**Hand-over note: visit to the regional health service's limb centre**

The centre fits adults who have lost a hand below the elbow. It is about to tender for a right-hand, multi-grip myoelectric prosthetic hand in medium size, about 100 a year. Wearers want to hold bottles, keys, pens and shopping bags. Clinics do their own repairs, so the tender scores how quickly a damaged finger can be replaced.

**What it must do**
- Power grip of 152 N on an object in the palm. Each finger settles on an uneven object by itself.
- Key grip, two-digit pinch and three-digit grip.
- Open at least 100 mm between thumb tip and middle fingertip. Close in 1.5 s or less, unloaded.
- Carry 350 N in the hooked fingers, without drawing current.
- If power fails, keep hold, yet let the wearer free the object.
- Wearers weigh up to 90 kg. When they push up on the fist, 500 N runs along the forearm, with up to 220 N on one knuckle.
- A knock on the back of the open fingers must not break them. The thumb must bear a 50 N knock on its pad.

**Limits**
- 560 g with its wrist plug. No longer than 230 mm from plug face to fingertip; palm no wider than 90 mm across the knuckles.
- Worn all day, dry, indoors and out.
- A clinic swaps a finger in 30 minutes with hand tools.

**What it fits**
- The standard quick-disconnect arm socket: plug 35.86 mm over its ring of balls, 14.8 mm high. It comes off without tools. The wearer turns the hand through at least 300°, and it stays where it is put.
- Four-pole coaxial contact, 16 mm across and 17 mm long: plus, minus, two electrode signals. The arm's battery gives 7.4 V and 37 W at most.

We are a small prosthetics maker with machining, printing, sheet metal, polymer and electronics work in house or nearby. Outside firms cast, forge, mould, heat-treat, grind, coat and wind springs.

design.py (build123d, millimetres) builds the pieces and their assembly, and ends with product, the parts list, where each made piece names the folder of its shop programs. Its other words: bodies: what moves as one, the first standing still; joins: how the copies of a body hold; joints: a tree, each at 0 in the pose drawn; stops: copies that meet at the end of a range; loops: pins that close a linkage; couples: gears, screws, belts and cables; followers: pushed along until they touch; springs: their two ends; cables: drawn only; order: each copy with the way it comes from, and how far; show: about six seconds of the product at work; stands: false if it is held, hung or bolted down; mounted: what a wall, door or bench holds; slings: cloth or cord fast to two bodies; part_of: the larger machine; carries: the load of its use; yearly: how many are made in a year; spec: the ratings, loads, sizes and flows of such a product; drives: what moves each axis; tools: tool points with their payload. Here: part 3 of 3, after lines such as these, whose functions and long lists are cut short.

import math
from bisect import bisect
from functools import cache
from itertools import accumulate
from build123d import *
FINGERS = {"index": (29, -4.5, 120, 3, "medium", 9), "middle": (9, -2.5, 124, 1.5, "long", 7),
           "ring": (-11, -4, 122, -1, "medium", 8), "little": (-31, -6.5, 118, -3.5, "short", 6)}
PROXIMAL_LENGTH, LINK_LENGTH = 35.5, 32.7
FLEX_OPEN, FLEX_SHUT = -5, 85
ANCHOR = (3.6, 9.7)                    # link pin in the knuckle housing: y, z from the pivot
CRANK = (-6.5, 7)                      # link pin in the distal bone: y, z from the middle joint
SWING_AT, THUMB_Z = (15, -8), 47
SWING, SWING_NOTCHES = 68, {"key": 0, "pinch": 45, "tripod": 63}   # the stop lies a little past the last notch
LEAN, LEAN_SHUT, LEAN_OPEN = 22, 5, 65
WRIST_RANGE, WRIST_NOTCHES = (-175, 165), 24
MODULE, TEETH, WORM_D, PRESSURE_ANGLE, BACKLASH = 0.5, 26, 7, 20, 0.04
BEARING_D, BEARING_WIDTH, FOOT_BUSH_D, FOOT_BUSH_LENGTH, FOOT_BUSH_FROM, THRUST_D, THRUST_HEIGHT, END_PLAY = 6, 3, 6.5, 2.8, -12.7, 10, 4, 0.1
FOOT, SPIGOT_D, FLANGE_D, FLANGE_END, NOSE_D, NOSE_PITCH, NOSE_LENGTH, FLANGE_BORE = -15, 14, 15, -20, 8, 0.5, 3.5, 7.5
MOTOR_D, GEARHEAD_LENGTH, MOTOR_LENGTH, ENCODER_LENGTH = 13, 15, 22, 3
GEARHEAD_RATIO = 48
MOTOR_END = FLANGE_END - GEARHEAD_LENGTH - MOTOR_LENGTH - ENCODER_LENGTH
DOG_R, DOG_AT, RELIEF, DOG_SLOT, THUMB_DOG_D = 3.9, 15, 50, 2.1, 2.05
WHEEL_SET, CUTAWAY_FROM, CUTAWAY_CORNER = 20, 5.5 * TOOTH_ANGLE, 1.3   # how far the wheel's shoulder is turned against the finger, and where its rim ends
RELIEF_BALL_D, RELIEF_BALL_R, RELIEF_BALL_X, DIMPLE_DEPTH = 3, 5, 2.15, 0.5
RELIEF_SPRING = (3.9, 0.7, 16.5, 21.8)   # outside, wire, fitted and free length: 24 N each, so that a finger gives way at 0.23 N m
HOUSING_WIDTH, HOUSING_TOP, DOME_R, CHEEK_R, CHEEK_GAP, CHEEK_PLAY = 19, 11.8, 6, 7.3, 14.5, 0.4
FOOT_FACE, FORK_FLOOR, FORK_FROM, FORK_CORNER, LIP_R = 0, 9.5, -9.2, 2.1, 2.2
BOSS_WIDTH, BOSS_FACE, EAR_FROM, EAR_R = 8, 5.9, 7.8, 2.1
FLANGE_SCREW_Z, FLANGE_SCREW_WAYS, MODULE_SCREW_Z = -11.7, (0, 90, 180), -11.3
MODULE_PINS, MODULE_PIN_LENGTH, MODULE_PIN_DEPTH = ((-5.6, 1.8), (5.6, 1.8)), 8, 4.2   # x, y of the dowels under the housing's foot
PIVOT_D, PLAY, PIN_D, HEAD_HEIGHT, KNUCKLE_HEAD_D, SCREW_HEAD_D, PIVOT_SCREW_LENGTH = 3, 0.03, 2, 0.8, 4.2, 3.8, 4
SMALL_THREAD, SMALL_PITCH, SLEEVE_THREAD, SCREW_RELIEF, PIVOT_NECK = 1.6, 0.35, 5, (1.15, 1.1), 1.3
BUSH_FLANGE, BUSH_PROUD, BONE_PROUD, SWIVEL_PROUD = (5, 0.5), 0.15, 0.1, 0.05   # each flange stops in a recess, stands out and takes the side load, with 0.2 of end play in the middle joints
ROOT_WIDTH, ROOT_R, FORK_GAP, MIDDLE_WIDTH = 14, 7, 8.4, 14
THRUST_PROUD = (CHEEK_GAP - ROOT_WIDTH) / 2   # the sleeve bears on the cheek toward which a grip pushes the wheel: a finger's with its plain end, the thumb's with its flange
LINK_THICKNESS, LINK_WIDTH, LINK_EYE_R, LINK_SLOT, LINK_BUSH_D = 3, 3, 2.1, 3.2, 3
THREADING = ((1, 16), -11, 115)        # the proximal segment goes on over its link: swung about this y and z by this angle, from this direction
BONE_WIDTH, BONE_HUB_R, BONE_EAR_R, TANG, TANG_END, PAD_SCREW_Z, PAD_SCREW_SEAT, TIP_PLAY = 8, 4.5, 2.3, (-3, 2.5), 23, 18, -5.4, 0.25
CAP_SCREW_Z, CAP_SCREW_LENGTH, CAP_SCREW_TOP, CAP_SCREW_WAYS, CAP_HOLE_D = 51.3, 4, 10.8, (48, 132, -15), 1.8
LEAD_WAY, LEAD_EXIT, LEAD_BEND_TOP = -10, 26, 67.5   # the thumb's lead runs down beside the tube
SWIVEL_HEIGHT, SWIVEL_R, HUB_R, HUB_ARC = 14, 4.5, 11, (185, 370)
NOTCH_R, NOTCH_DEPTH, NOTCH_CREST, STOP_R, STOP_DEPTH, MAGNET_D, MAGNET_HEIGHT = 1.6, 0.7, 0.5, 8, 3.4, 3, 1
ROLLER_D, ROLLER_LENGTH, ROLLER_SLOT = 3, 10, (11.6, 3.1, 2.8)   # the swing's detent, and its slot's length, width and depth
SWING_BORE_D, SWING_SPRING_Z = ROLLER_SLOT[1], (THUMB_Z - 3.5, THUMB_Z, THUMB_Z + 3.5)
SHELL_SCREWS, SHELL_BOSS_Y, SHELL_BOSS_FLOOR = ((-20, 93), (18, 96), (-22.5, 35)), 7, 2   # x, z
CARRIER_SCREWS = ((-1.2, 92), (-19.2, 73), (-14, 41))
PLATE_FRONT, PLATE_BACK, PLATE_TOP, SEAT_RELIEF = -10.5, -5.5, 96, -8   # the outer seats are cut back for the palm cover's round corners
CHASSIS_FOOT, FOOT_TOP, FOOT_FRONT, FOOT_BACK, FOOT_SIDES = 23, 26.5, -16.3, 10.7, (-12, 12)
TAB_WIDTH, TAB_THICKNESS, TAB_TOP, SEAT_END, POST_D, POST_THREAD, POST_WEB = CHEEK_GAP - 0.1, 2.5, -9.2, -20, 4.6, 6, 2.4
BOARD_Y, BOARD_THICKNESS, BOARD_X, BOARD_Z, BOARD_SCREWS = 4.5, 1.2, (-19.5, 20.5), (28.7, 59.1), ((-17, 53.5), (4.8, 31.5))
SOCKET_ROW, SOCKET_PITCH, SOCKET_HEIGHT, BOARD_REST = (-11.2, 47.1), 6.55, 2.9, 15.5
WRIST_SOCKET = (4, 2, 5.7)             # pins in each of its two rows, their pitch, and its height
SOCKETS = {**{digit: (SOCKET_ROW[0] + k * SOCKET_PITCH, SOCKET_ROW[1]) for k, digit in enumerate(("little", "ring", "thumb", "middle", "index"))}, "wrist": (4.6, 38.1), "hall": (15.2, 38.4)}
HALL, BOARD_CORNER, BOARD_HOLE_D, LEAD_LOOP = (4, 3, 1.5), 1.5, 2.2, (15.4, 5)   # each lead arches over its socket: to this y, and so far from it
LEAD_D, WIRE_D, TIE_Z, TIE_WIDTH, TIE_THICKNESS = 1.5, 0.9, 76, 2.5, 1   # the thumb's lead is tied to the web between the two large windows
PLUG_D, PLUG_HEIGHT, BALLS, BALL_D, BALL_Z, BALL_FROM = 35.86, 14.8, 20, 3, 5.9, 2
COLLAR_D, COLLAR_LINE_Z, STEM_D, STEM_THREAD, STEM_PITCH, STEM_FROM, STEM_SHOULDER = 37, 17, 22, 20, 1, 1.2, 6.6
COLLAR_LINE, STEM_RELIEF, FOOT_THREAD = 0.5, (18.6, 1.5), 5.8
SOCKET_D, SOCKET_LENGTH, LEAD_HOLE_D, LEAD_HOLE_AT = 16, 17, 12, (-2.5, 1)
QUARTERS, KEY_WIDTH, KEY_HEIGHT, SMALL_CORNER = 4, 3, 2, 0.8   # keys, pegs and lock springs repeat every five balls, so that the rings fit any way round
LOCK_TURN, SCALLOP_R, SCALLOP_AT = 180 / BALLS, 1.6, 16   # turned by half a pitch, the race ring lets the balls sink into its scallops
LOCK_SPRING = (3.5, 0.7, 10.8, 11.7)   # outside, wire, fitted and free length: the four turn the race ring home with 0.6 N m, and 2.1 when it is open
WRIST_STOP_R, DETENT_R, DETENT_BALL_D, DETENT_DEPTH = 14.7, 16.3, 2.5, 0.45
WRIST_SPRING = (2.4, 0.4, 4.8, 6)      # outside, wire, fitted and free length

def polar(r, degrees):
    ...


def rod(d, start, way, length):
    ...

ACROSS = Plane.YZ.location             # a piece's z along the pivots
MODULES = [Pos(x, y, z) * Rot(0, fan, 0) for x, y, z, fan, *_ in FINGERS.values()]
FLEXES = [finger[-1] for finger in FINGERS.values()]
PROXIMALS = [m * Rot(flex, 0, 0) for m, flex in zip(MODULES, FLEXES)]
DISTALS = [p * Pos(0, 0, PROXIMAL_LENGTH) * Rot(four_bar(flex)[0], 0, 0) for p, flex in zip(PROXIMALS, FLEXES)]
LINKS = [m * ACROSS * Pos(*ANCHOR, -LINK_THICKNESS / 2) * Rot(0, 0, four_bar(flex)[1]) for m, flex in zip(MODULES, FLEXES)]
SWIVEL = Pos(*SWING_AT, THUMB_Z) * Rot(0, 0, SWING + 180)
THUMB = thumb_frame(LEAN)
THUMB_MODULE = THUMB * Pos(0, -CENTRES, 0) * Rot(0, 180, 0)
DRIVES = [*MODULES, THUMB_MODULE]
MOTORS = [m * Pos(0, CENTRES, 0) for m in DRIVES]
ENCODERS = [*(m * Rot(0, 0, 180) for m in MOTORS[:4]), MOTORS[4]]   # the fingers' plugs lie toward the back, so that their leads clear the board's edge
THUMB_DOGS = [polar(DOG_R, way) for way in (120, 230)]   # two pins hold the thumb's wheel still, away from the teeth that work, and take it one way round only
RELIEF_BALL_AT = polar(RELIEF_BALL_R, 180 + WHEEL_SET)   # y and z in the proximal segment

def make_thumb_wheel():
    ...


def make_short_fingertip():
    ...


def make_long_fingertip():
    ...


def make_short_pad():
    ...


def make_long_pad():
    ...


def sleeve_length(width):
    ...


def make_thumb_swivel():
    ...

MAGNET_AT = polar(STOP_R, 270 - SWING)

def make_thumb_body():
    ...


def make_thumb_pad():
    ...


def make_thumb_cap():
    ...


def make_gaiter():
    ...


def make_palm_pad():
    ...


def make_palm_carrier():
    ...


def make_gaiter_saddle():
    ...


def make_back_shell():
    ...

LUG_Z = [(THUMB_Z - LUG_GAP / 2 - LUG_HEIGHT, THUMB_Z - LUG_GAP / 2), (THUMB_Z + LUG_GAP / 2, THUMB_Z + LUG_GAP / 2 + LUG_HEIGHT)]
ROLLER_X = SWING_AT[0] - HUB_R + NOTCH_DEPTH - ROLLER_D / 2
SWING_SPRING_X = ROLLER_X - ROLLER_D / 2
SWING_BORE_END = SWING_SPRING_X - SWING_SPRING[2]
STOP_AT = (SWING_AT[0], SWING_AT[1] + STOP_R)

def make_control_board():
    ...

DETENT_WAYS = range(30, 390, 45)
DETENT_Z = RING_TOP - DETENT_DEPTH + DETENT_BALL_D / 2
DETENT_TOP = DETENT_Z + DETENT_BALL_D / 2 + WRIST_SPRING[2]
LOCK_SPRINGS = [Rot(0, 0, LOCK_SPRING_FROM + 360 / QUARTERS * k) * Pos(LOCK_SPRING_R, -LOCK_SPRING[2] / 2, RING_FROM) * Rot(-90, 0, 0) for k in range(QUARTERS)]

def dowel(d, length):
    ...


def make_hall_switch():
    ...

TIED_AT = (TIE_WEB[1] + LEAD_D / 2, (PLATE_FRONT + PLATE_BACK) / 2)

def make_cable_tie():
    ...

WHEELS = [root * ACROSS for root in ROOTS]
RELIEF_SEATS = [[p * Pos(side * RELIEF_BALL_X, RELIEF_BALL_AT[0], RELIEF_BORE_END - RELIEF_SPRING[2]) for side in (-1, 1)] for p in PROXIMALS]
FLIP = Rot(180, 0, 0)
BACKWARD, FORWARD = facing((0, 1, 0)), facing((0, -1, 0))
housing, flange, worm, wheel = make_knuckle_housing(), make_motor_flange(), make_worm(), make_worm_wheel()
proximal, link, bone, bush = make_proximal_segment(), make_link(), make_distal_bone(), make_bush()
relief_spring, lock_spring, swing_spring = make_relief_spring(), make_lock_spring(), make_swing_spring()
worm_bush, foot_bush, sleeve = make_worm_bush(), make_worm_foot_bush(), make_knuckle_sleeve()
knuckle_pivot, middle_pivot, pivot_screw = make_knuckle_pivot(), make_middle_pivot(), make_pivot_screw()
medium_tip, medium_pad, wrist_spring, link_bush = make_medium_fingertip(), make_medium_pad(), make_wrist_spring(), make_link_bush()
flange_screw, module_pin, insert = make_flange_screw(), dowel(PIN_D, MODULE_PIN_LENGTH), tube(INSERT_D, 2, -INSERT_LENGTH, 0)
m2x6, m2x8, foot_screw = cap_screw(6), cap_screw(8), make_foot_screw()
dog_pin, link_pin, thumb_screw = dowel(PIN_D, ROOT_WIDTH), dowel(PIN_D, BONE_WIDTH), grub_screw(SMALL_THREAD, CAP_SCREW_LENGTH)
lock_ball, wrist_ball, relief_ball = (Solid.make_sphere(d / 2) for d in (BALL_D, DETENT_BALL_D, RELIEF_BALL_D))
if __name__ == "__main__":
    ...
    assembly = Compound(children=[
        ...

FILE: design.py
        *[m * Pos(0, 0, FOOT_BUSH_FROM + FOOT_BUSH_LENGTH) * FLIP * foot_bush for m in MOTORS],  # Worm foot bush
        *[at * Rot(0, 0, WHEEL_SET) * wheel for at in WHEELS[:4]],  # Worm wheel
        WHEELS[4] * FLIP * make_thumb_wheel(),  # Thumb wheel-1
        *[at * relief_spring for pair in RELIEF_SEATS for at in pair],  # Relief spring
        *[p * Pos(side * RELIEF_BALL_X, *RELIEF_BALL_AT) * relief_ball for p in PROXIMALS for side in (-1, 1)],  # Relief ball
        *[at * Pos(*polar(DOG_R, DOG_AT), -ROOT_WIDTH / 2) * dog_pin for at in WHEELS[:4]],  # Dog pin
        *[WHEELS[4] * Pos(*place, -ROOT_WIDTH / 2) * dog_pin for place in THUMB_DOGS],  # Dog pin
        *[p * proximal for p in PROXIMALS],  # Proximal segment
        *[at * FLIP * Pos(0, 0, -ROOT_WIDTH / 2 - BUSH_PROUD) * sleeve for at in WHEELS[:4]],  # Knuckle sleeve
        WHEELS[4] * FLIP * Pos(0, 0, -ROOT_WIDTH / 2 - THRUST_PROUD) * sleeve,  # Knuckle sleeve-5
        *[d * ACROSS * turn * Pos(0, 0, -BONE_WIDTH / 2 - BONE_PROUD) * bush for d in DISTALS for turn in (Pos(), FLIP)],  # Bush
        *[SWIVEL * turn * Pos(0, 0, -SWIVEL_HEIGHT / 2 - SWIVEL_PROUD) * bush for turn in (Pos(), FLIP)],  # Bush
        *[m * ACROSS * Pos(0, 0, sleeve_length(HOUSING_WIDTH) / 2) * knuckle_pivot for m in DRIVES],  # Knuckle pivot
        *[p * Pos(0, 0, PROXIMAL_LENGTH) * ACROSS * FLIP * Pos(0, 0, sleeve_length(MIDDLE_WIDTH) / 2) * middle_pivot for p in PROXIMALS],  # Middle pivot
        *[m * ACROSS * FLIP * Pos(0, 0, sleeve_length(HOUSING_WIDTH) / 2) * pivot_screw for m in DRIVES],  # Pivot screw
        *[p * Pos(0, 0, PROXIMAL_LENGTH) * ACROSS * Rot(0, 0, 40) * Pos(0, 0, sleeve_length(MIDDLE_WIDTH) / 2) * pivot_screw for p in PROXIMALS],  # Pivot screw
        *[at * link for at in LINKS],  # Link
        *[at * Pos(x, 0, LINK_THICKNESS) * FLIP * link_bush for at in LINKS for x in (0, LINK_LENGTH)],  # Link bush
        *[m * ACROSS * Pos(*ANCHOR, -BOSS_WIDTH / 2) * link_pin for m in MODULES],  # Link pin
        *[d * ACROSS * Pos(*CRANK, -BONE_WIDTH / 2) * link_pin for d in DISTALS],  # Link pin
        *[d * bone for d in DISTALS],  # Distal bone
        *[DISTALS[k] * medium_tip for k in (0, 2)],  # Medium fingertip
        *[DISTALS[k] * medium_pad for k in (0, 2)],  # Medium pad
        DISTALS[1] * make_long_fingertip(),  # Long fingertip-1
        DISTALS[1] * make_long_pad(),  # Long pad-1
        DISTALS[3] * make_short_fingertip(),  # Short fingertip-1
        DISTALS[3] * make_short_pad(),  # Short pad-1
        *[d * Pos(0, PAD_SCREW_SEAT, PAD_SCREW_Z) * FORWARD * m2x6 for d in DISTALS],  # Fingertip screw
        *[m * Pos(0, FOOT_FACE - TAB_THICKNESS, MODULE_SCREW_Z) * FORWARD * m2x6 for m in MODULES],  # Module screw
        SWIVEL * make_thumb_swivel(),  # Thumb swivel-1
        Pos(*SWING_AT, THUMB_Z - 12) * dowel(PIVOT_D, 24),  # Swing pin-1

        Pos(*STOP_AT, LUG_Z[0][0]) * dowel(PIN_D, 8),  # Swing stop pin-1
        Pos(ROLLER_X, SWING_AT[1], THUMB_Z - ROLLER_LENGTH / 2) * dowel(ROLLER_D, ROLLER_LENGTH),  # Swing roller-1
        *[Pos(SWING_SPRING_X, SWING_AT[1], z) * Rot(0, -90, 0) * swing_spring for z in SWING_SPRING_Z],  # Swing spring
        SWIVEL * Pos(*MAGNET_AT, SWIVEL_HEIGHT / 2 - MAGNET_HEIGHT - 0.1) * rod(MAGNET_D, (0, 0, 0), (0, 0, 1), MAGNET_HEIGHT),  # Magnet-1
        Pos(*STOP_AT, LUG_Z[1][0] + 0.1) * make_hall_switch(),  # Hall switch-1
        THUMB * make_thumb_body(),  # Thumb body-1
        THUMB * make_thumb_cap(),  # Thumb cap-1
        THUMB * make_thumb_pad(),  # Thumb pad-1
        *[THUMB * Rot(0, 0, way) * Pos(CAP_SCREW_TOP, 0, CAP_SCREW_Z) * Rot(0, 90, 0) * thumb_screw for way in CAP_SCREW_WAYS],  # Thumb cap screw
        Pos(0, 0, TIE_Z) * make_cable_tie(),  # Cable tie-1
        Pos(0, BOARD_Y, 0) * Rot(-90, 0, 0) * make_control_board(),  # Control board-1
        *[Pos(x, BOARD_Y + BOARD_THICKNESS, z) * BACKWARD * m2x6 for x, z in BOARD_SCREWS],  # Board screw
        Pos() * make_palm_carrier(),  # Palm carrier-1
        *[Pos(x, PLATE_FRONT, z) * BACKWARD * insert for x, z in CARRIER_SCREWS],  # Insert
        *[Pos(x, PLATE_BACK, z) * BACKWARD * m2x8 for x, z in CARRIER_SCREWS],  # Carrier screw
        Pos() * make_palm_pad(),  # Palm pad-1
        Pos() * make_gaiter_saddle(),  # Gaiter saddle-1
        Pos() * make_back_shell(),  # Back shell-1
        *[Pos(x, SHELL_BOSS_Y + SHELL_BOSS_FLOOR, z) * BACKWARD * m2x6 for x, z in SHELL_SCREWS],  # Shell screw
        Pos() * make_gaiter(),  # Gaiter-1
    ])


# ================================================================ product
def at(frame, *point):
    return [round(v, 4) for v in (frame * Pos(*point)).position]


def way(frame, *direction):
    return [round(v, 5) for v in (frame * Pos(*direction)).position - frame.position]


def copies(name, *numbers):
    return [f"{name}-{n}" for n in numbers]


def put(what, frame, direction, travel):
    return {"put": [what] if isinstance(what, str) else what, "from": way(frame, *direction), "travel": travel}


def made(name, material, finish, **more):
    return {name: {"folder": name.lower().replace(" ", "_"), "material": material, "finish": finish, **more}}


def pin(d, length):
    return {"bought": f"dowel pin ISO 8734 {d}x{length}, hardened stainless steel", "material": HARD_STAINLESS, "finish": "stainless steel"}


def thread(male, d, pitch, start, end):
    return {"male": male, "d": d, "pitch": pitch, "from": list(start), "to": list(end)}


HAND = Pos()
DIGITS = [*FINGERS, "thumb"]
TIPS = [("Medium fingertip-1", "Medium pad-1"), ("Long fingertip-1", "Long pad-1"), ("Medium fingertip-2", "Medium pad-2"), ("Short fingertip-1", "Short pad-1")]
FLANGES = [*copies("Motor flange", 1, 2, 3, 4), "Thumb tube-1"]
ALUMINIUM, HARD_STAINLESS, BLACK, MATT, GRIP = "aluminium 7075-T6", "stainless steel 420", "#1c1c1e anodised aluminium", "#1d1d1f plastic", "black rubber"
GEARMOTOR = f"coreless DC motor {MOTOR_D} x {MOTOR_LENGTH}, 7.4 V, 10 W at stall, with {GEARHEAD_RATIO}:1 gearhead and encoder"
THRUST = "thrust ball bearing F5-10M 5x10x4"
BRONZE, SPRING_WIRE, GEAR_STEEL = ("phosphor bronze", "bronze"), ("stainless steel 304", "stainless steel"), "case-hardening steel 16MnCr5"
NOSE = ((0, 0, FLANGE_END), (0, 0, FLANGE_END + NOSE_LENGTH))
PIECES = {
    **made("Race ring", HARD_STAINLESS, "stainless steel"), **made("Lugged ring", "acetal (POM)", "black plastic"), **made("Ball cage", "acetal (POM)", "black plastic"),
    **made("Wrist collar", ALUMINIUM, "aluminium", threads=[thread(True, STEM_THREAD, STEM_PITCH, (0, 0, STEM_FROM), (0, 0, STEM_SHOULDER - STEM_RELIEF[1]))]),
    **made("Crown", "brass C360", "brass", threads=[thread(False, STEM_THREAD, STEM_PITCH, (0, 0, 0), (0, 0, STEM_SHOULDER))]),
    **made("Wrist spring", *SPRING_WIRE), **made("Lock spring", *SPRING_WIRE), **made("Swing spring", *SPRING_WIRE), **made("Relief spring", *SPRING_WIRE),
    **made("Chassis", ALUMINIUM, BLACK), **made("Knuckle housing", ALUMINIUM, BLACK), **made("Motor flange", ALUMINIUM, BLACK), **made("Thumb tube", ALUMINIUM, BLACK),
    **made("Worm", GEAR_STEEL, "nickel"), **made("Worm wheel", GEAR_STEEL, "blackened steel"), **made("Thumb wheel", GEAR_STEEL, "blackened steel"),
    **made("Bush", *BRONZE), **made("Knuckle sleeve", *BRONZE), **made("Link bush", *BRONZE), **made("Worm bush", *BRONZE), **made("Worm foot bush", *BRONZE),
    **made("Proximal segment", ALUMINIUM, BLACK), **made("Distal bone", ALUMINIUM, BLACK), **made("Link", "stainless steel 304", "chrome"),
    **made("Knuckle pivot", HARD_STAINLESS, "stainless steel", threads=[thread(False, SMALL_THREAD, SMALL_PITCH, (0, 0, -sleeve_length(HOUSING_WIDTH)), (0, 0, SLEEVE_THREAD - sleeve_length(HOUSING_WIDTH)))]),
    **made("Middle pivot", HARD_STAINLESS, "stainless steel", threads=[thread(False, SMALL_THREAD, SMALL_PITCH, (0, 0, -sleeve_length(MIDDLE_WIDTH)), (0, 0, SLEEVE_THREAD - sleeve_length(MIDDLE_WIDTH)))]),
    **made("Pivot screw", "stainless steel 303", "stainless steel", threads=[thread(True, SMALL_THREAD, SMALL_PITCH, (0, 0, -SCREW_RELIEF[1]), (0, 0, -PIVOT_SCREW_LENGTH))]),
    **{name: piece for size in ("Short", "Medium", "Long") for name, piece in {**made(f"{size} fingertip", "PA12", MATT), **made(f"{size} pad", "rubber NBR", GRIP)}.items()},
    **made("Thumb swivel", ALUMINIUM, BLACK), **made("Thumb body", "PA12", MATT), **made("Thumb cap", "PA12", MATT), **made("Thumb pad", "rubber NBR", GRIP),
    **made("Control board", "FR4", "green"), **made("Palm carrier", "PA12", MATT), **made("Palm pad", "rubber NBR", GRIP), **made("Back shell", "PA12", MATT),
    **made("Gaiter saddle", "PA12", MATT), **made("Gaiter", "rubber NBR", GRIP),
    "Gearhead": {"bought": GEARMOTOR, "material": "steel", "finish": "stainless steel", "grams": 10, "threads": [thread(True, NOSE_D, NOSE_PITCH, *NOSE)]},
    "Motor": {"bought": GEARMOTOR, "material": "steel", "finish": "white paint", "grams": 14},
    "Encoder": {"bought": GEARMOTOR, "material": "PBT-GF30", "finish": "black plastic", "grams": 1.5},
    "Gearhead shaft": {"bought": GEARMOTOR, "material": "steel", "finish": "steel", "grams": 0.6},
    "Thrust bearing seat ring": {"bought": THRUST, "material": "steel", "finish": "steel", "grams": 0.6},
    "Thrust bearing shaft ring": {"bought": THRUST, "material": "steel", "finish": "steel", "grams": 0.6},
    "Flange screw": {"bought": "countersunk screw ISO 14581 M2x5, stainless", "material": "stainless steel", "finish": "stainless steel", "threads": [thread(True, 2, 0.4, (0, 0, -0.9), (0, 0, -5))]},
    "Coaxial socket": {"bought": "four-pole coaxial wrist socket 16 x 17, 3.5 A (6 A peak)", "material": "PBT-GF30", "finish": "black plastic", "inside": "gold", "grams": 5},
    "Hall switch": {"bought": "Hall switch 3.3 V 2 mA, TO-92S", "material": "epoxy", "finish": "black plastic", "grams": 0.1},
    "Foot screw": {"bought": "ISO7380 M2.5x8"}, "Insert": {"bought": "INSERT M2x3"}, "Magnet": {"bought": "MAGNET 3x1"},
    **{name: {"bought": "ISO4762 M2x6", "finish": "blackened steel"} for name in ("Fingertip screw", "Module screw", "Board screw", "Shell screw")},
    "Carrier screw": {"bought": "ISO4762 M2x8"}, "Thumb cap screw": {"bought": "ISO4026 M1.6x4", "finish": "stainless steel"},
    "Dog pin": pin(2, 14), "Link pin": pin(2, 8), "Swing stop pin": pin(2, 8), "Wrist stop pin": pin(2, 10), "Swing pin": pin(3, 24),
    "Module pin": pin(PIN_D, MODULE_PIN_LENGTH), "Swing roller": pin(ROLLER_D, ROLLER_LENGTH),
    "Cable tie": {"bought": "cable tie 2.5 x 100, cut off at its head", "material": "PA6", "finish": "black plastic", "flexible": True},
    "Lock ball": {"bought": "BALL 3"}, "Relief ball": {"bought": "BALL 3"}, "Wrist ball": {"bought": "BALL 2.5"},
}


def drive_case(n):
    """What stands still in the n-th knuckle housing."""
    return [FLANGES[n - 1], *copies("Flange screw", 3 * n - 2, 3 * n - 1, 3 * n),
            *(f"{name}-{n}" for name in ("Knuckle housing", "Gearhead", "Motor", "Encoder", "Thrust bearing seat ring", "Worm bush", "Worm foot bush", "Knuckle pivot", "Pivot screw"))]


LOCK_BALLS, WRIST_BALLS, WRIST_SPRINGS = copies("Lock ball", *range(1, BALLS + 1)), *(copies(name, *range(1, len(DETENT_WAYS) + 1)) for name in ("Wrist ball", "Wrist spring"))
RETURN_SPRINGS, SWING_SPRINGS, MODULE_DOWELS = copies("Lock spring", *range(1, QUARTERS + 1)), copies("Swing spring", 1, 2, 3), copies("Module pin", *range(1, 9))
BODIES = {
    "wrist plug": ["Lugged ring-1", "Ball cage-1", *LOCK_BALLS, *RETURN_SPRINGS],
    "race ring": ["Race ring-1"],
    "palm": ["Wrist collar-1", "Crown-1", "Coaxial socket-1", "Wrist stop pin-1", *WRIST_SPRINGS, "Chassis-1", *copies("Foot screw", 1, 2, 3, 4),
             *(c for n in range(1, 5) for c in [*drive_case(n), f"Link pin-{n}", f"Module screw-{n}"]), *MODULE_DOWELS, "Swing pin-1", "Swing stop pin-1", *SWING_SPRINGS,
             "Hall switch-1", "Cable tie-1", "Control board-1", *copies("Board screw", 1, 2), "Palm carrier-1", *copies("Insert", 1, 2, 3), *copies("Carrier screw", 1, 2, 3), "Palm pad-1",
             "Gaiter saddle-1", "Back shell-1", *copies("Shell screw", 1, 2, 3)],
    "wrist balls": WRIST_BALLS,
    "swing roller": ["Swing roller-1"],
    "thumb swivel": ["Thumb swivel-1", "Thumb wheel-1", *copies("Dog pin", 5, 6), "Knuckle sleeve-5", *copies("Bush", 9, 10), "Magnet-1"],
    "thumb": [*drive_case(5), "Thumb body-1", "Thumb cap-1", "Thumb pad-1", *copies("Thumb cap screw", 1, 2, 3), "Gaiter-1"],
}
# Every thread takes a medium thread locker, those of the crown and the gearheads too; teeth, bushes and detents are greased.
JOINS = [["Coaxial socket-1", "Wrist collar-1", "glue"], ["Wrist stop pin-1", "Wrist collar-1", "press"],
         ["Swing pin-1", "Chassis-1", "press"], ["Swing stop pin-1", "Chassis-1", "press"], ["Hall switch-1", "Chassis-1", "glue"], ["Magnet-1", "Thumb swivel-1", "glue"], ["Cable tie-1", "Chassis-1", "tie"],
         *([c, "Thumb swivel-1", "press"] for c in [*copies("Dog pin", 5, 6), "Knuckle sleeve-5", *copies("Bush", 9, 10)]), *([c, "Chassis-1", "press"] for c in MODULE_DOWELS),
         ["Thumb pad-1", "Thumb cap-1", "glue"],
         *([c, "Palm carrier-1", "press"] for c in copies("Insert", 1, 2, 3)),   # knurled, and pressed in hot
         ["Palm pad-1", "Palm carrier-1", "glue"], ["Gaiter saddle-1", "Palm pad-1", "glue"], ["Gaiter-1", "Palm pad-1", "glue"], ["Gaiter-1", "Gaiter saddle-1", "glue"],
         ["Gaiter-1", "Thumb body-1", "press"]]   # its rim is stretched on over the bead, and is rolled off for service
JOINTS = [
    # In the wrist's last notch the stop pin meets the race ring. Turned on against click and lock springs, with two to three times a click's torque, the plug
    # comes out of its socket or goes in; let go, it springs back and locks
    {"name": "wrist lock", "type": "hinge", "on": "wrist plug", "moves": "race ring", "at": [0, 0, BALL_Z], "axis": [0, 0, 1], "range": [0, LOCK_TURN]},
    {"name": "wrist", "type": "hinge", "on": "wrist plug", "moves": "palm", "at": [0, 0, BALL_Z], "axis": [0, 0, 1], "range": list(WRIST_RANGE), "holds_by": ["Wrist ball-1", "Lugged ring-1"]},
    {"name": "wrist detent", "type": "slide", "on": "palm", "moves": "wrist balls", "at": [*polar(DETENT_R, DETENT_WAYS[0]), DETENT_Z], "axis": [0, 0, 1], "range": [0, DETENT_DEPTH]},
    # If the power fails in a grip, the wearer swings the thumb aside to let go
    {"name": "thumb swing", "type": "hinge", "on": "palm", "moves": "thumb swivel", "at": at(SWIVEL, 0, 0, 0), "axis": [0, 0, -1], "range": [0, SWING], "holds_by": ["Swing roller-1", "Thumb swivel-1"]},
    {"name": "swing detent", "type": "slide", "on": "palm", "moves": "swing roller", "at": [ROLLER_X, SWING_AT[1], THUMB_Z], "axis": [-1, 0, 0], "range": [0, NOTCH_DEPTH]},
    {"name": "thumb", "type": "hinge", "on": "thumb swivel", "moves": "thumb", "at": at(THUMB_MODULE, 0, 0, 0), "axis": way(SWIVEL, 1, 0, 0), "range": [LEAN - LEAN_OPEN, LEAN - LEAN_SHUT],
     "after": {"thumb swing": SWING_NOTCHES["tripod"]}},   # at the side it opens as far, but closes only until it meets the index finger: the key grip
]
STOPS = [*({"joint": "wrist lock", "at": end, "between": ["Race ring-1", "Lugged ring-1"]} for end in (0, LOCK_TURN)),
         *({"joint": "wrist", "at": end, "between": ["Wrist stop pin-1", "Race ring-1"]} for end in WRIST_RANGE),
         *({"joint": "thumb swing", "at": end, "between": ["Thumb swivel-1", "Swing stop pin-1"]} for end in (0, SWING))]
SPRINGS = [*({"copy": c, "from": ["palm", [*polar(DETENT_R, a), DETENT_TOP]], "to": ["wrist balls", [*polar(DETENT_R, a), DETENT_TOP - WRIST_SPRING[2]]]} for c, a in zip(WRIST_SPRINGS, DETENT_WAYS)),
           *({"copy": c, "from": ["race ring", at(seat, 0, 0, 0)], "to": ["wrist plug", at(seat, 0, 0, LOCK_SPRING[2])], "window": True} for c, seat in zip(RETURN_SPRINGS, LOCK_SPRINGS)),
           *({"copy": c, "from": ["palm", [SWING_BORE_END, SWING_AT[1], z]], "to": ["swing roller", [SWING_SPRING_X, SWING_AT[1], z]]} for c, z in zip(SWING_SPRINGS, SWING_SPRING_Z))]
FOLLOWERS = [{"joint": "wrist detent", "between": ["Wrist ball-1", "Lugged ring-1"], "toward": -1}, {"joint": "swing detent", "between": ["Swing roller-1", "Thumb swivel-1"], "toward": -1}]
LOOPS, COUPLES, MOTOR_DRIVES, DRIVE_STEPS, FINGER_STEPS = [], [], [], [], []

# Each motor gives 2.3 mN m for good and 6.4 at stall (1.3 A), and runs free at 14,300 rpm; gearhead 80%, worm with its bushes 34%, pivots 94%.
# The worm's lead of 4.1 degrees and its bushes lock from a friction of 0.05.
RATIO, MOTOR_RATED, MOTOR_PEAK, MOTOR_RPM, EFFICIENCY = GEARHEAD_RATIO * TEETH, 0.0023, 0.0064, 14300, 0.8 * 0.34 * 0.94
for n, (digit, m) in enumerate(zip(DIGITS, MOTORS), 1):
    thumb, gain = digit == "thumb", RATIO * EFFICIENCY
    BODIES[f"{digit} worm"] = [f"{name}-{n}" for name in ("Worm", "Gearhead shaft", "Thrust bearing shaft ring")]
    JOINS += [[f"Worm foot bush-{n}", FLANGES[n - 1], "press"], *([f"{name}-{n}", f"Knuckle housing-{n}", "press"] for name in ("Worm bush", "Knuckle pivot"))]
    JOINTS += [{"name": f"{digit} worm", "type": "hinge", "on": "thumb" if thumb else "palm", "moves": f"{digit} worm", "at": at(m, 0, 0, 0), "axis": way(m, 0, 0, 1)}]
    COUPLES += [{"follows": f"{digit} worm", "drive": digit, "ratio": -TEETH, "between": [f"Worm-{n}", "Thumb wheel-1" if thumb else f"Worm wheel-{n}"]}]
    MOTOR_DRIVES += [{"joint": digit, "by": [f"Gearhead-{n}", f"Gearhead shaft-{n}"], "rated": round(MOTOR_RATED * gain, 1), "peak": round(MOTOR_PEAK * gain, 1), "speed": round(MOTOR_RPM * 6 / RATIO),
                      "brake": True}]   # the brake is the self-locking worm
    DRIVE_STEPS += [[
        {"group": f"{digit} drive", "steps": [
            {"put": [FLANGES[n - 1]]}, put(f"Worm foot bush-{n}", m, (0, 0, 1), 8), put([f"{name}-{n}" for name in ("Gearhead", "Motor", "Encoder", "Gearhead shaft")], m, (0, 0, -1), 60),
            put([f"Thrust bearing seat ring-{n}", f"Thrust bearing shaft ring-{n}"], m, (0, 0, 1), 6), put(f"Worm-{n}", m, (0, 0, 1), 12)]},
        {"put": [f"Knuckle housing-{n}"]}, put(f"Worm bush-{n}", m, (0, 0, -1), 26), put(f"@{digit} drive", m, (0, 0, -1), 26),
        *(put(f"Flange screw-{3 * n - 2 + k}", m, (*polar(1, a), 0), 7) for k, a in enumerate(FLANGE_SCREW_WAYS))]]

for n, (finger, m, p, d, flex, (tip, pad)) in enumerate(zip(FINGERS, MODULES, PROXIMALS, DISTALS, FLEXES, TIPS), 1):
    bone_bushes, link_bushes, springs, balls = (copies(name, 2 * n - 1, 2 * n) for name in ("Bush", "Link bush", "Relief spring", "Relief ball"))
    axis = way(m, 1, 0, 0)
    BODIES |= {f"{finger} wheel": [f"Worm wheel-{n}", *balls], f"{finger} link": [f"Link-{n}", *link_bushes],
               f"{finger} proximal": [f"Proximal segment-{n}", f"Dog pin-{n}", f"Knuckle sleeve-{n}", *springs, f"Middle pivot-{n}", f"Pivot screw-{n + 5}"],
               f"{finger} distal": [f"Distal bone-{n}", *bone_bushes, f"Link pin-{n + 4}", tip, pad, f"Fingertip screw-{n}"]}
    JOINS += [*([c, f"Proximal segment-{n}", "press"] for c in [f"Dog pin-{n}", f"Middle pivot-{n}", f"Knuckle sleeve-{n}"]), *([c, f"Distal bone-{n}", "press"] for c in [f"Link pin-{n + 4}", *bone_bushes]),
              *([c, f"Link-{n}", "press"] for c in link_bushes), [f"Link pin-{n}", f"Knuckle housing-{n}", "press"], [pad, tip, "glue"]]
    # The worm drives the wheel, and the wheel the finger; under a blow from behind the wheel stands and the finger folds. Here the wheel hangs on the finger
    JOINTS += [{"name": finger, "type": "hinge", "on": "palm", "moves": f"{finger} proximal", "at": at(m, 0, 0, 0), "axis": axis, "range": [FLEX_OPEN - flex, FLEX_SHUT - flex]},
               {"name": f"{finger} relief", "type": "hinge", "on": f"{finger} proximal", "moves": f"{finger} wheel", "at": at(m, 0, 0, 0), "axis": axis, "range": [-RELIEF, 0]},
               {"name": f"{finger} middle joint", "type": "hinge", "on": f"{finger} proximal", "moves": f"{finger} distal", "at": at(d, 0, 0, 0), "axis": axis},
               {"name": f"{finger} link", "type": "hinge", "on": "palm", "moves": f"{finger} link", "at": at(m, 0, *ANCHOR), "axis": axis}]
    STOPS += [{"joint": f"{finger} relief", "at": end, "between": [f"Worm wheel-{n}", f"Dog pin-{n}"]} for end in (-RELIEF, 0)]
    FOLLOWERS += [{"joint": f"{finger} relief", "between": [f"Worm wheel-{n}", f"Dog pin-{n}"], "toward": 1}]
    LOOPS += [{"between": [f"{finger} link", f"{finger} distal"], "at": at(d, 0, *CRANK), "axis": axis}]
    SPRINGS += [{"copy": c, "from": [f"{finger} wheel", at(seat, 0, 0, 0)], "to": [f"{finger} proximal", at(seat, 0, 0, RELIEF_SPRING[2])]} for c, seat in zip(springs, RELIEF_SEATS[n - 1])]
    FINGER_STEPS += [
        {"group": f"{finger} module", "steps": [
            *DRIVE_STEPS[n - 1], {"group": f"{finger} bushed link", "steps": [{"put": [f"Link-{n}"]}, put(link_bushes, m, (1, 0, 0), 5)]},
            put(f"@{finger} bushed link", m, (0, -1, 0), 10), put(f"Link pin-{n}", m, (1, 0, 0), 15),
            {"group": f"{finger} root", "steps": [
                # Root upward: the balls lie in the springs' ends, one gripper pushes the wheel down on them and the other presses the sleeve; the dog meets its slot anywhere
                {"put": [f"Proximal segment-{n}"]}, put(springs, p, (0, 0, -1), 25), put(balls, p, (0, 0, -1), 8), put(f"Worm wheel-{n}", p, (0, 0, -1), 18),
                put(f"Knuckle sleeve-{n}", m, (1, 0, 0), 18), put(f"Dog pin-{n}", m, (-1, 0, 0), 18)]},
            {**put(f"@{finger} root", p, (0, *polar(1, THREADING[2])), 55), "turn": {"at": at(p, 0, *THREADING[0]), "axis": axis, "angle": THREADING[1]}},
            put(f"Knuckle pivot-{n}", m, (1, 0, 0), 20), put(f"Pivot screw-{n}", m, (-1, 0, 0), 6),
            {"group": f"{finger} tip", "steps": [
                {"put": [f"Distal bone-{n}"]}, put(bone_bushes[0], m, (-1, 0, 0), 5), put(bone_bushes[1], m, (1, 0, 0), 5),
                put(tip, d, (0, 0, 1), 20), put(pad, d, (0, -1, 0), 10), put(f"Fingertip screw-{n}", d, (0, -1, 0), 10)]},
            put(f"@{finger} tip", d, (0, 0, 1), 20), put(f"Link pin-{n + 4}", m, (1, 0, 0), 14), put(f"Middle pivot-{n}", m, (-1, 0, 0), 15), put(f"Pivot screw-{n + 5}", m, (1, 0, 0), 6)]},
        put(f"@{finger} module", m, (0, 0, 1), 60), put(f"Module screw-{n}", m, (0, -1, 0), 10)]

DOWN, UP, FRONT, BACK = (0, 0, -1), (0, 0, 1), (0, -1, 0), (0, 1, 0)
ORDER = [
    {"put": ["Chassis-1"]}, put("Hall switch-1", HAND, BACK, 8), *(put(MODULE_DOWELS[2 * k:2 * k + 2], m, UP, 15) for k, m in enumerate(MODULES)),
    put(SWING_SPRINGS, HAND, (1, 0, 0), 14), put("Swing roller-1", HAND, (1, 0, 0), 6),   # thumb side upward: on the free springs the roller lies in its slot's mouth
    {"group": "thumb module", "steps": [
        *DRIVE_STEPS[4],
        {"group": "swivel", "steps": [
            {"put": ["Thumb swivel-1"]}, put("Bush-9", SWIVEL, DOWN, 6), put("Bush-10", SWIVEL, UP, 6), put("Magnet-1", SWIVEL, UP, 4),
            put("Thumb wheel-1", SWIVEL, BACK, 18), put("Knuckle sleeve-5", SWIVEL, (1, 0, 0), 18), put(copies("Dog pin", 5, 6), SWIVEL, (-1, 0, 0), 18)]},
        put("@swivel", THUMB, FRONT, 25), put("Knuckle pivot-5", THUMB_MODULE, (1, 0, 0), 20), put("Pivot screw-5", THUMB_MODULE, (-1, 0, 0), 6), put("Thumb body-1", THUMB, UP, 50)]},
    put("@thumb module", HAND, (1, 0, 0), 40), put("Swing pin-1", HAND, DOWN, 35), put("Swing stop pin-1", HAND, DOWN, 12), {"put": ["Cable tie-1"], "in_place": "tied"},
    {"group": "wrist", "steps": [
        {"put": ["Wrist collar-1"]}, put("Wrist stop pin-1", HAND, UP, 12), put("Coaxial socket-1", HAND, DOWN, 20), put(WRIST_SPRINGS, HAND, DOWN, 22), put(WRIST_BALLS, HAND, DOWN, 18),
        {"group": "plug", "steps": [{"put": ["Ball cage-1"]}, put(LOCK_BALLS, HAND, UP, 6), put("Race ring-1", HAND, UP, 9), put(RETURN_SPRINGS, HAND, UP, 6), put("Lugged ring-1", HAND, UP, 6)]},
        put("@plug", HAND, DOWN, 16), put("Crown-1", HAND, DOWN, 8)]},
    put("@wrist", HAND, DOWN, 10), put(copies("Foot screw", 1, 2, 3, 4), HAND, UP, 10),
    *FINGER_STEPS,
    {"group": "palm cover", "steps": [{"put": ["Palm carrier-1"]}, put(copies("Insert", 1, 2, 3), HAND, BACK, 5), put("Palm pad-1", HAND, FRONT, 30)]},
    put("@palm cover", HAND, FRONT, 70), put(copies("Carrier screw", 1, 2, 3), HAND, BACK, 30), put("Gaiter saddle-1", HAND, BACK, 30), put("Gaiter-1", THUMB, UP, 90),
    {"group": "thumb tip", "steps": [{"put": ["Thumb cap-1"]}, put("Thumb pad-1", THUMB, FRONT, 14)]}, put("@thumb tip", THUMB, UP, 16),
    *(put(f"Thumb cap screw-{n}", THUMB, (*polar(1, a), 0), 7) for n, a in enumerate(CAP_SCREW_WAYS, 1)),   # run in flush, as pins that come out again
    put("Control board-1", HAND, BACK, 15), put(copies("Board screw", 1, 2), HAND, BACK, 10), put("Back shell-1", HAND, BACK, 35), put(copies("Shell screw", 1, 2, 3), HAND, BACK, 12),
]


def socket(name, origin, off=0, row=0, height=SOCKET_HEIGHT):
    """A lead's arch over its socket as it comes from this x and z, which gives its plug room to be pulled, and its end, so far off the middle in x and z."""
    (x, z), (top, reach) = SOCKETS[name], LEAD_LOOP
    dx, dz, _ = (Vector(x, z) - Vector(*origin)).normalized()
    return ["palm", [x + off - reach * dx, top + row, z + row - reach * dz], [dx, 0, dz]], ["palm", [x + off, BOARD_Y + BOARD_THICKNESS + height, z + row], list(FRONT)]


def along(body, frame, point, heading):
    return [body, at(frame, *point), way(frame, *heading)]


def lead(d, *through):
    return {"d": d, "finish": "black rubber", "through": list(through)}


ENCODER_PLUG = (0, -1, MOTOR_END - 1)
WRIST_PINS = [((k - (WRIST_SOCKET[0] - 1) / 2) * WRIST_SOCKET[1], side * WRIST_SOCKET[1] / 2) for k in range(WRIST_SOCKET[0]) for side in (-1, 1)]
# Rails: +BATT, 7.4 V and up to 5 A from the protected two-cell battery in the arm's socket, through the coaxial socket, the eight wires of the wrist's lead
# (AWG 26 on pins of 2 A: three for plus, three for minus, and the two electrodes' signals) and a 5 A fuse; +3V3, 0.1 A from the board's regulator, for the controller, encoders and Hall switch.
# Each motor (1.3 A at stall) has a MOSFET bridge (2 A) with a shunt and its filter; at stall the controller pulses fingers and thumb in turn, to stay under 5 A. One eight-core lead goes to
# its latching plug: two cores on pins of 1 A for each pole of the motor, and 3.3 V, ground, A and B for its encoder. The Hall switch has three wires. The worms hold without power, and need no output;
# the socket's switch cuts +BATT, and the controller turns the bridges off on a stall or a low battery. Each digit finds its zero by opening until its current rises.
CABLES = [
    *(lead(LEAD_D, along("palm", m, ENCODER_PLUG, DOWN), *socket(finger, at(m, *ENCODER_PLUG)[::2])) for finger, m in zip(FINGERS, ENCODERS)),
    lead(LEAD_D, along("thumb", MOTORS[4], ENCODER_PLUG, DOWN), along("thumb", THUMB, (0, (LEAD_WAY - 1) / 2, LEAD_BEND_TOP - 1.5), FRONT), along("thumb", THUMB, (0, LEAD_WAY, 1 - MOTOR_END), DOWN),
         along("thumb", THUMB, (0, LEAD_WAY, LEAD_EXIT), DOWN), along("thumb", THUMB, (0, LEAD_WAY - 4, LEAD_EXIT - 10), (0.1, -0.4, -0.9)), along("thumb", THUMB, (4, -20, 7.5), (0.3, -0.85, -0.4)),   # under the pleat
         ["palm", [13.5, -14, 66], [0, 0.2, 1]], ["palm", [7.5, TIED_AT[1], 85], [-1, 0, 0]],   # the slack for the thumb's travel hangs in the chassis's window
         *(["palm", [*TIED_AT, TIE_Z + rise], [0, 0, -1]] for rise in (3, -2)), ["palm", [TIED_AT[0], BOARD_Y, BOARD_Z[1] + 3], [0, 0.95, -0.3]], *socket("thumb", (TIED_AT[0], TIE_Z))),
    *(lead(0.6, ["palm", [STOP_AT[0] + HALL[0] / 2, STOP_AT[1] - off, LUG_Z[1][0] + HALL[2] / 2 + 0.1], [1, 0, 0]], ["palm", [BOARD_X[1] + 2 + off, BOARD_Y + 1, 52], [0, 0.8, -0.6]],
           *socket("hall", (BOARD_X[1] + 2, 50), off)) for off in (-1, 0, 1)),
    *(lead(WIRE_D, ["palm", [x, LEAD_HOLE_AT[1], STEM_FROM + SOCKET_LENGTH], list(UP)], ["palm", [x, BOARD_Y + BOARD_THICKNESS, (FOOT_TOP + BOARD_Z[0]) / 2], [0, 0.75, 0.65]],
           *socket("wrist", (LEAD_HOLE_AT[0], 0), off, row, WRIST_SOCKET[2]))
      for k, (off, row) in enumerate(WRIST_PINS) for x in [LEAD_HOLE_AT[0] / 2 + (k - 3.5) * WIRE_D]),   # side by side round the board's lower edge
]

OPEN = {finger: FLEX_OPEN - flex for finger, flex in zip(FINGERS, FLEXES)}
product = {
    "name": "Myoelectric prosthetic hand", "yearly": 100, "part_of": "arm prosthesis", "stands": False, "mounted": ["Lugged ring-1", "Ball cage-1"],
    "pieces": PIECES, "bodies": BODIES, "joins": JOINS, "joints": JOINTS, "stops": STOPS, "loops": LOOPS, "couples": COUPLES, "springs": SPRINGS, "drives": MOTOR_DRIVES,
    "followers": FOLLOWERS, "cables": CABLES,
    "slings": [["Gaiter-1", "thumb", "palm"]],
    "tools": [*({"on": f"Proximal segment-{n}", "at": at(p, 0, -8.5, 18), "payload_kg": 35 / 4} for n, p in enumerate(PROXIMALS, 1)),   # the rated 35 kg hang in the hook of four fingers, on the locked worms
              {"on": "Thumb pad-1", "at": at(THUMB, 0, -23, 72), "payload_kg": 2}],   # a pinch; an estimate
    "order": ORDER,
    "show": [{"move": {**OPEN, "thumb": -20}, "seconds": 0.8}, {"move": {**dict.fromkeys(FINGERS, 70), "thumb": -5}, "seconds": 1.3}, {"move": {**OPEN, "thumb": -15}, "seconds": 1.3},
             {"move": {"thumb swing": SWING_NOTCHES["tripod"]}, "seconds": 0.7}, {"move": {"index": 33.5, "middle": 37, "ring": 70, "little": 72, "thumb": -3}, "seconds": 1.3}, {"move": {"wrist": -45}, "seconds": 0.8}],
    "carries": [{"on": copies("Proximal segment", 1, 2, 3, 4), "newtons": 350, "way": [0, 0, 1]}],   # a bag in the hooked fingers pulls along the arm
    "spec": {"grams": 560, "volts": 7.4, "watts": 37,
             "loads": [{"on": "Chassis-1", "newtons": 500, "way": [0, 0, -1]}, {"on": "Palm pad-1", "newtons": 152, "way": [0, 1, 0]},
                       {"on": "Knuckle housing-1", "newtons": 220, "way": [0, 0, -1]},   # a quarter of 90 kg over the knuckles; the modules are alike
                       {"joint": "index", "newton_metres": 3.1},   # on the locked worm: a quarter of the hook's load in the crook of the middle joint
                       {"joint": "thumb", "newton_metres": 3.6}]},   # a knock of 50 N on the pad, more than two fingers give
}
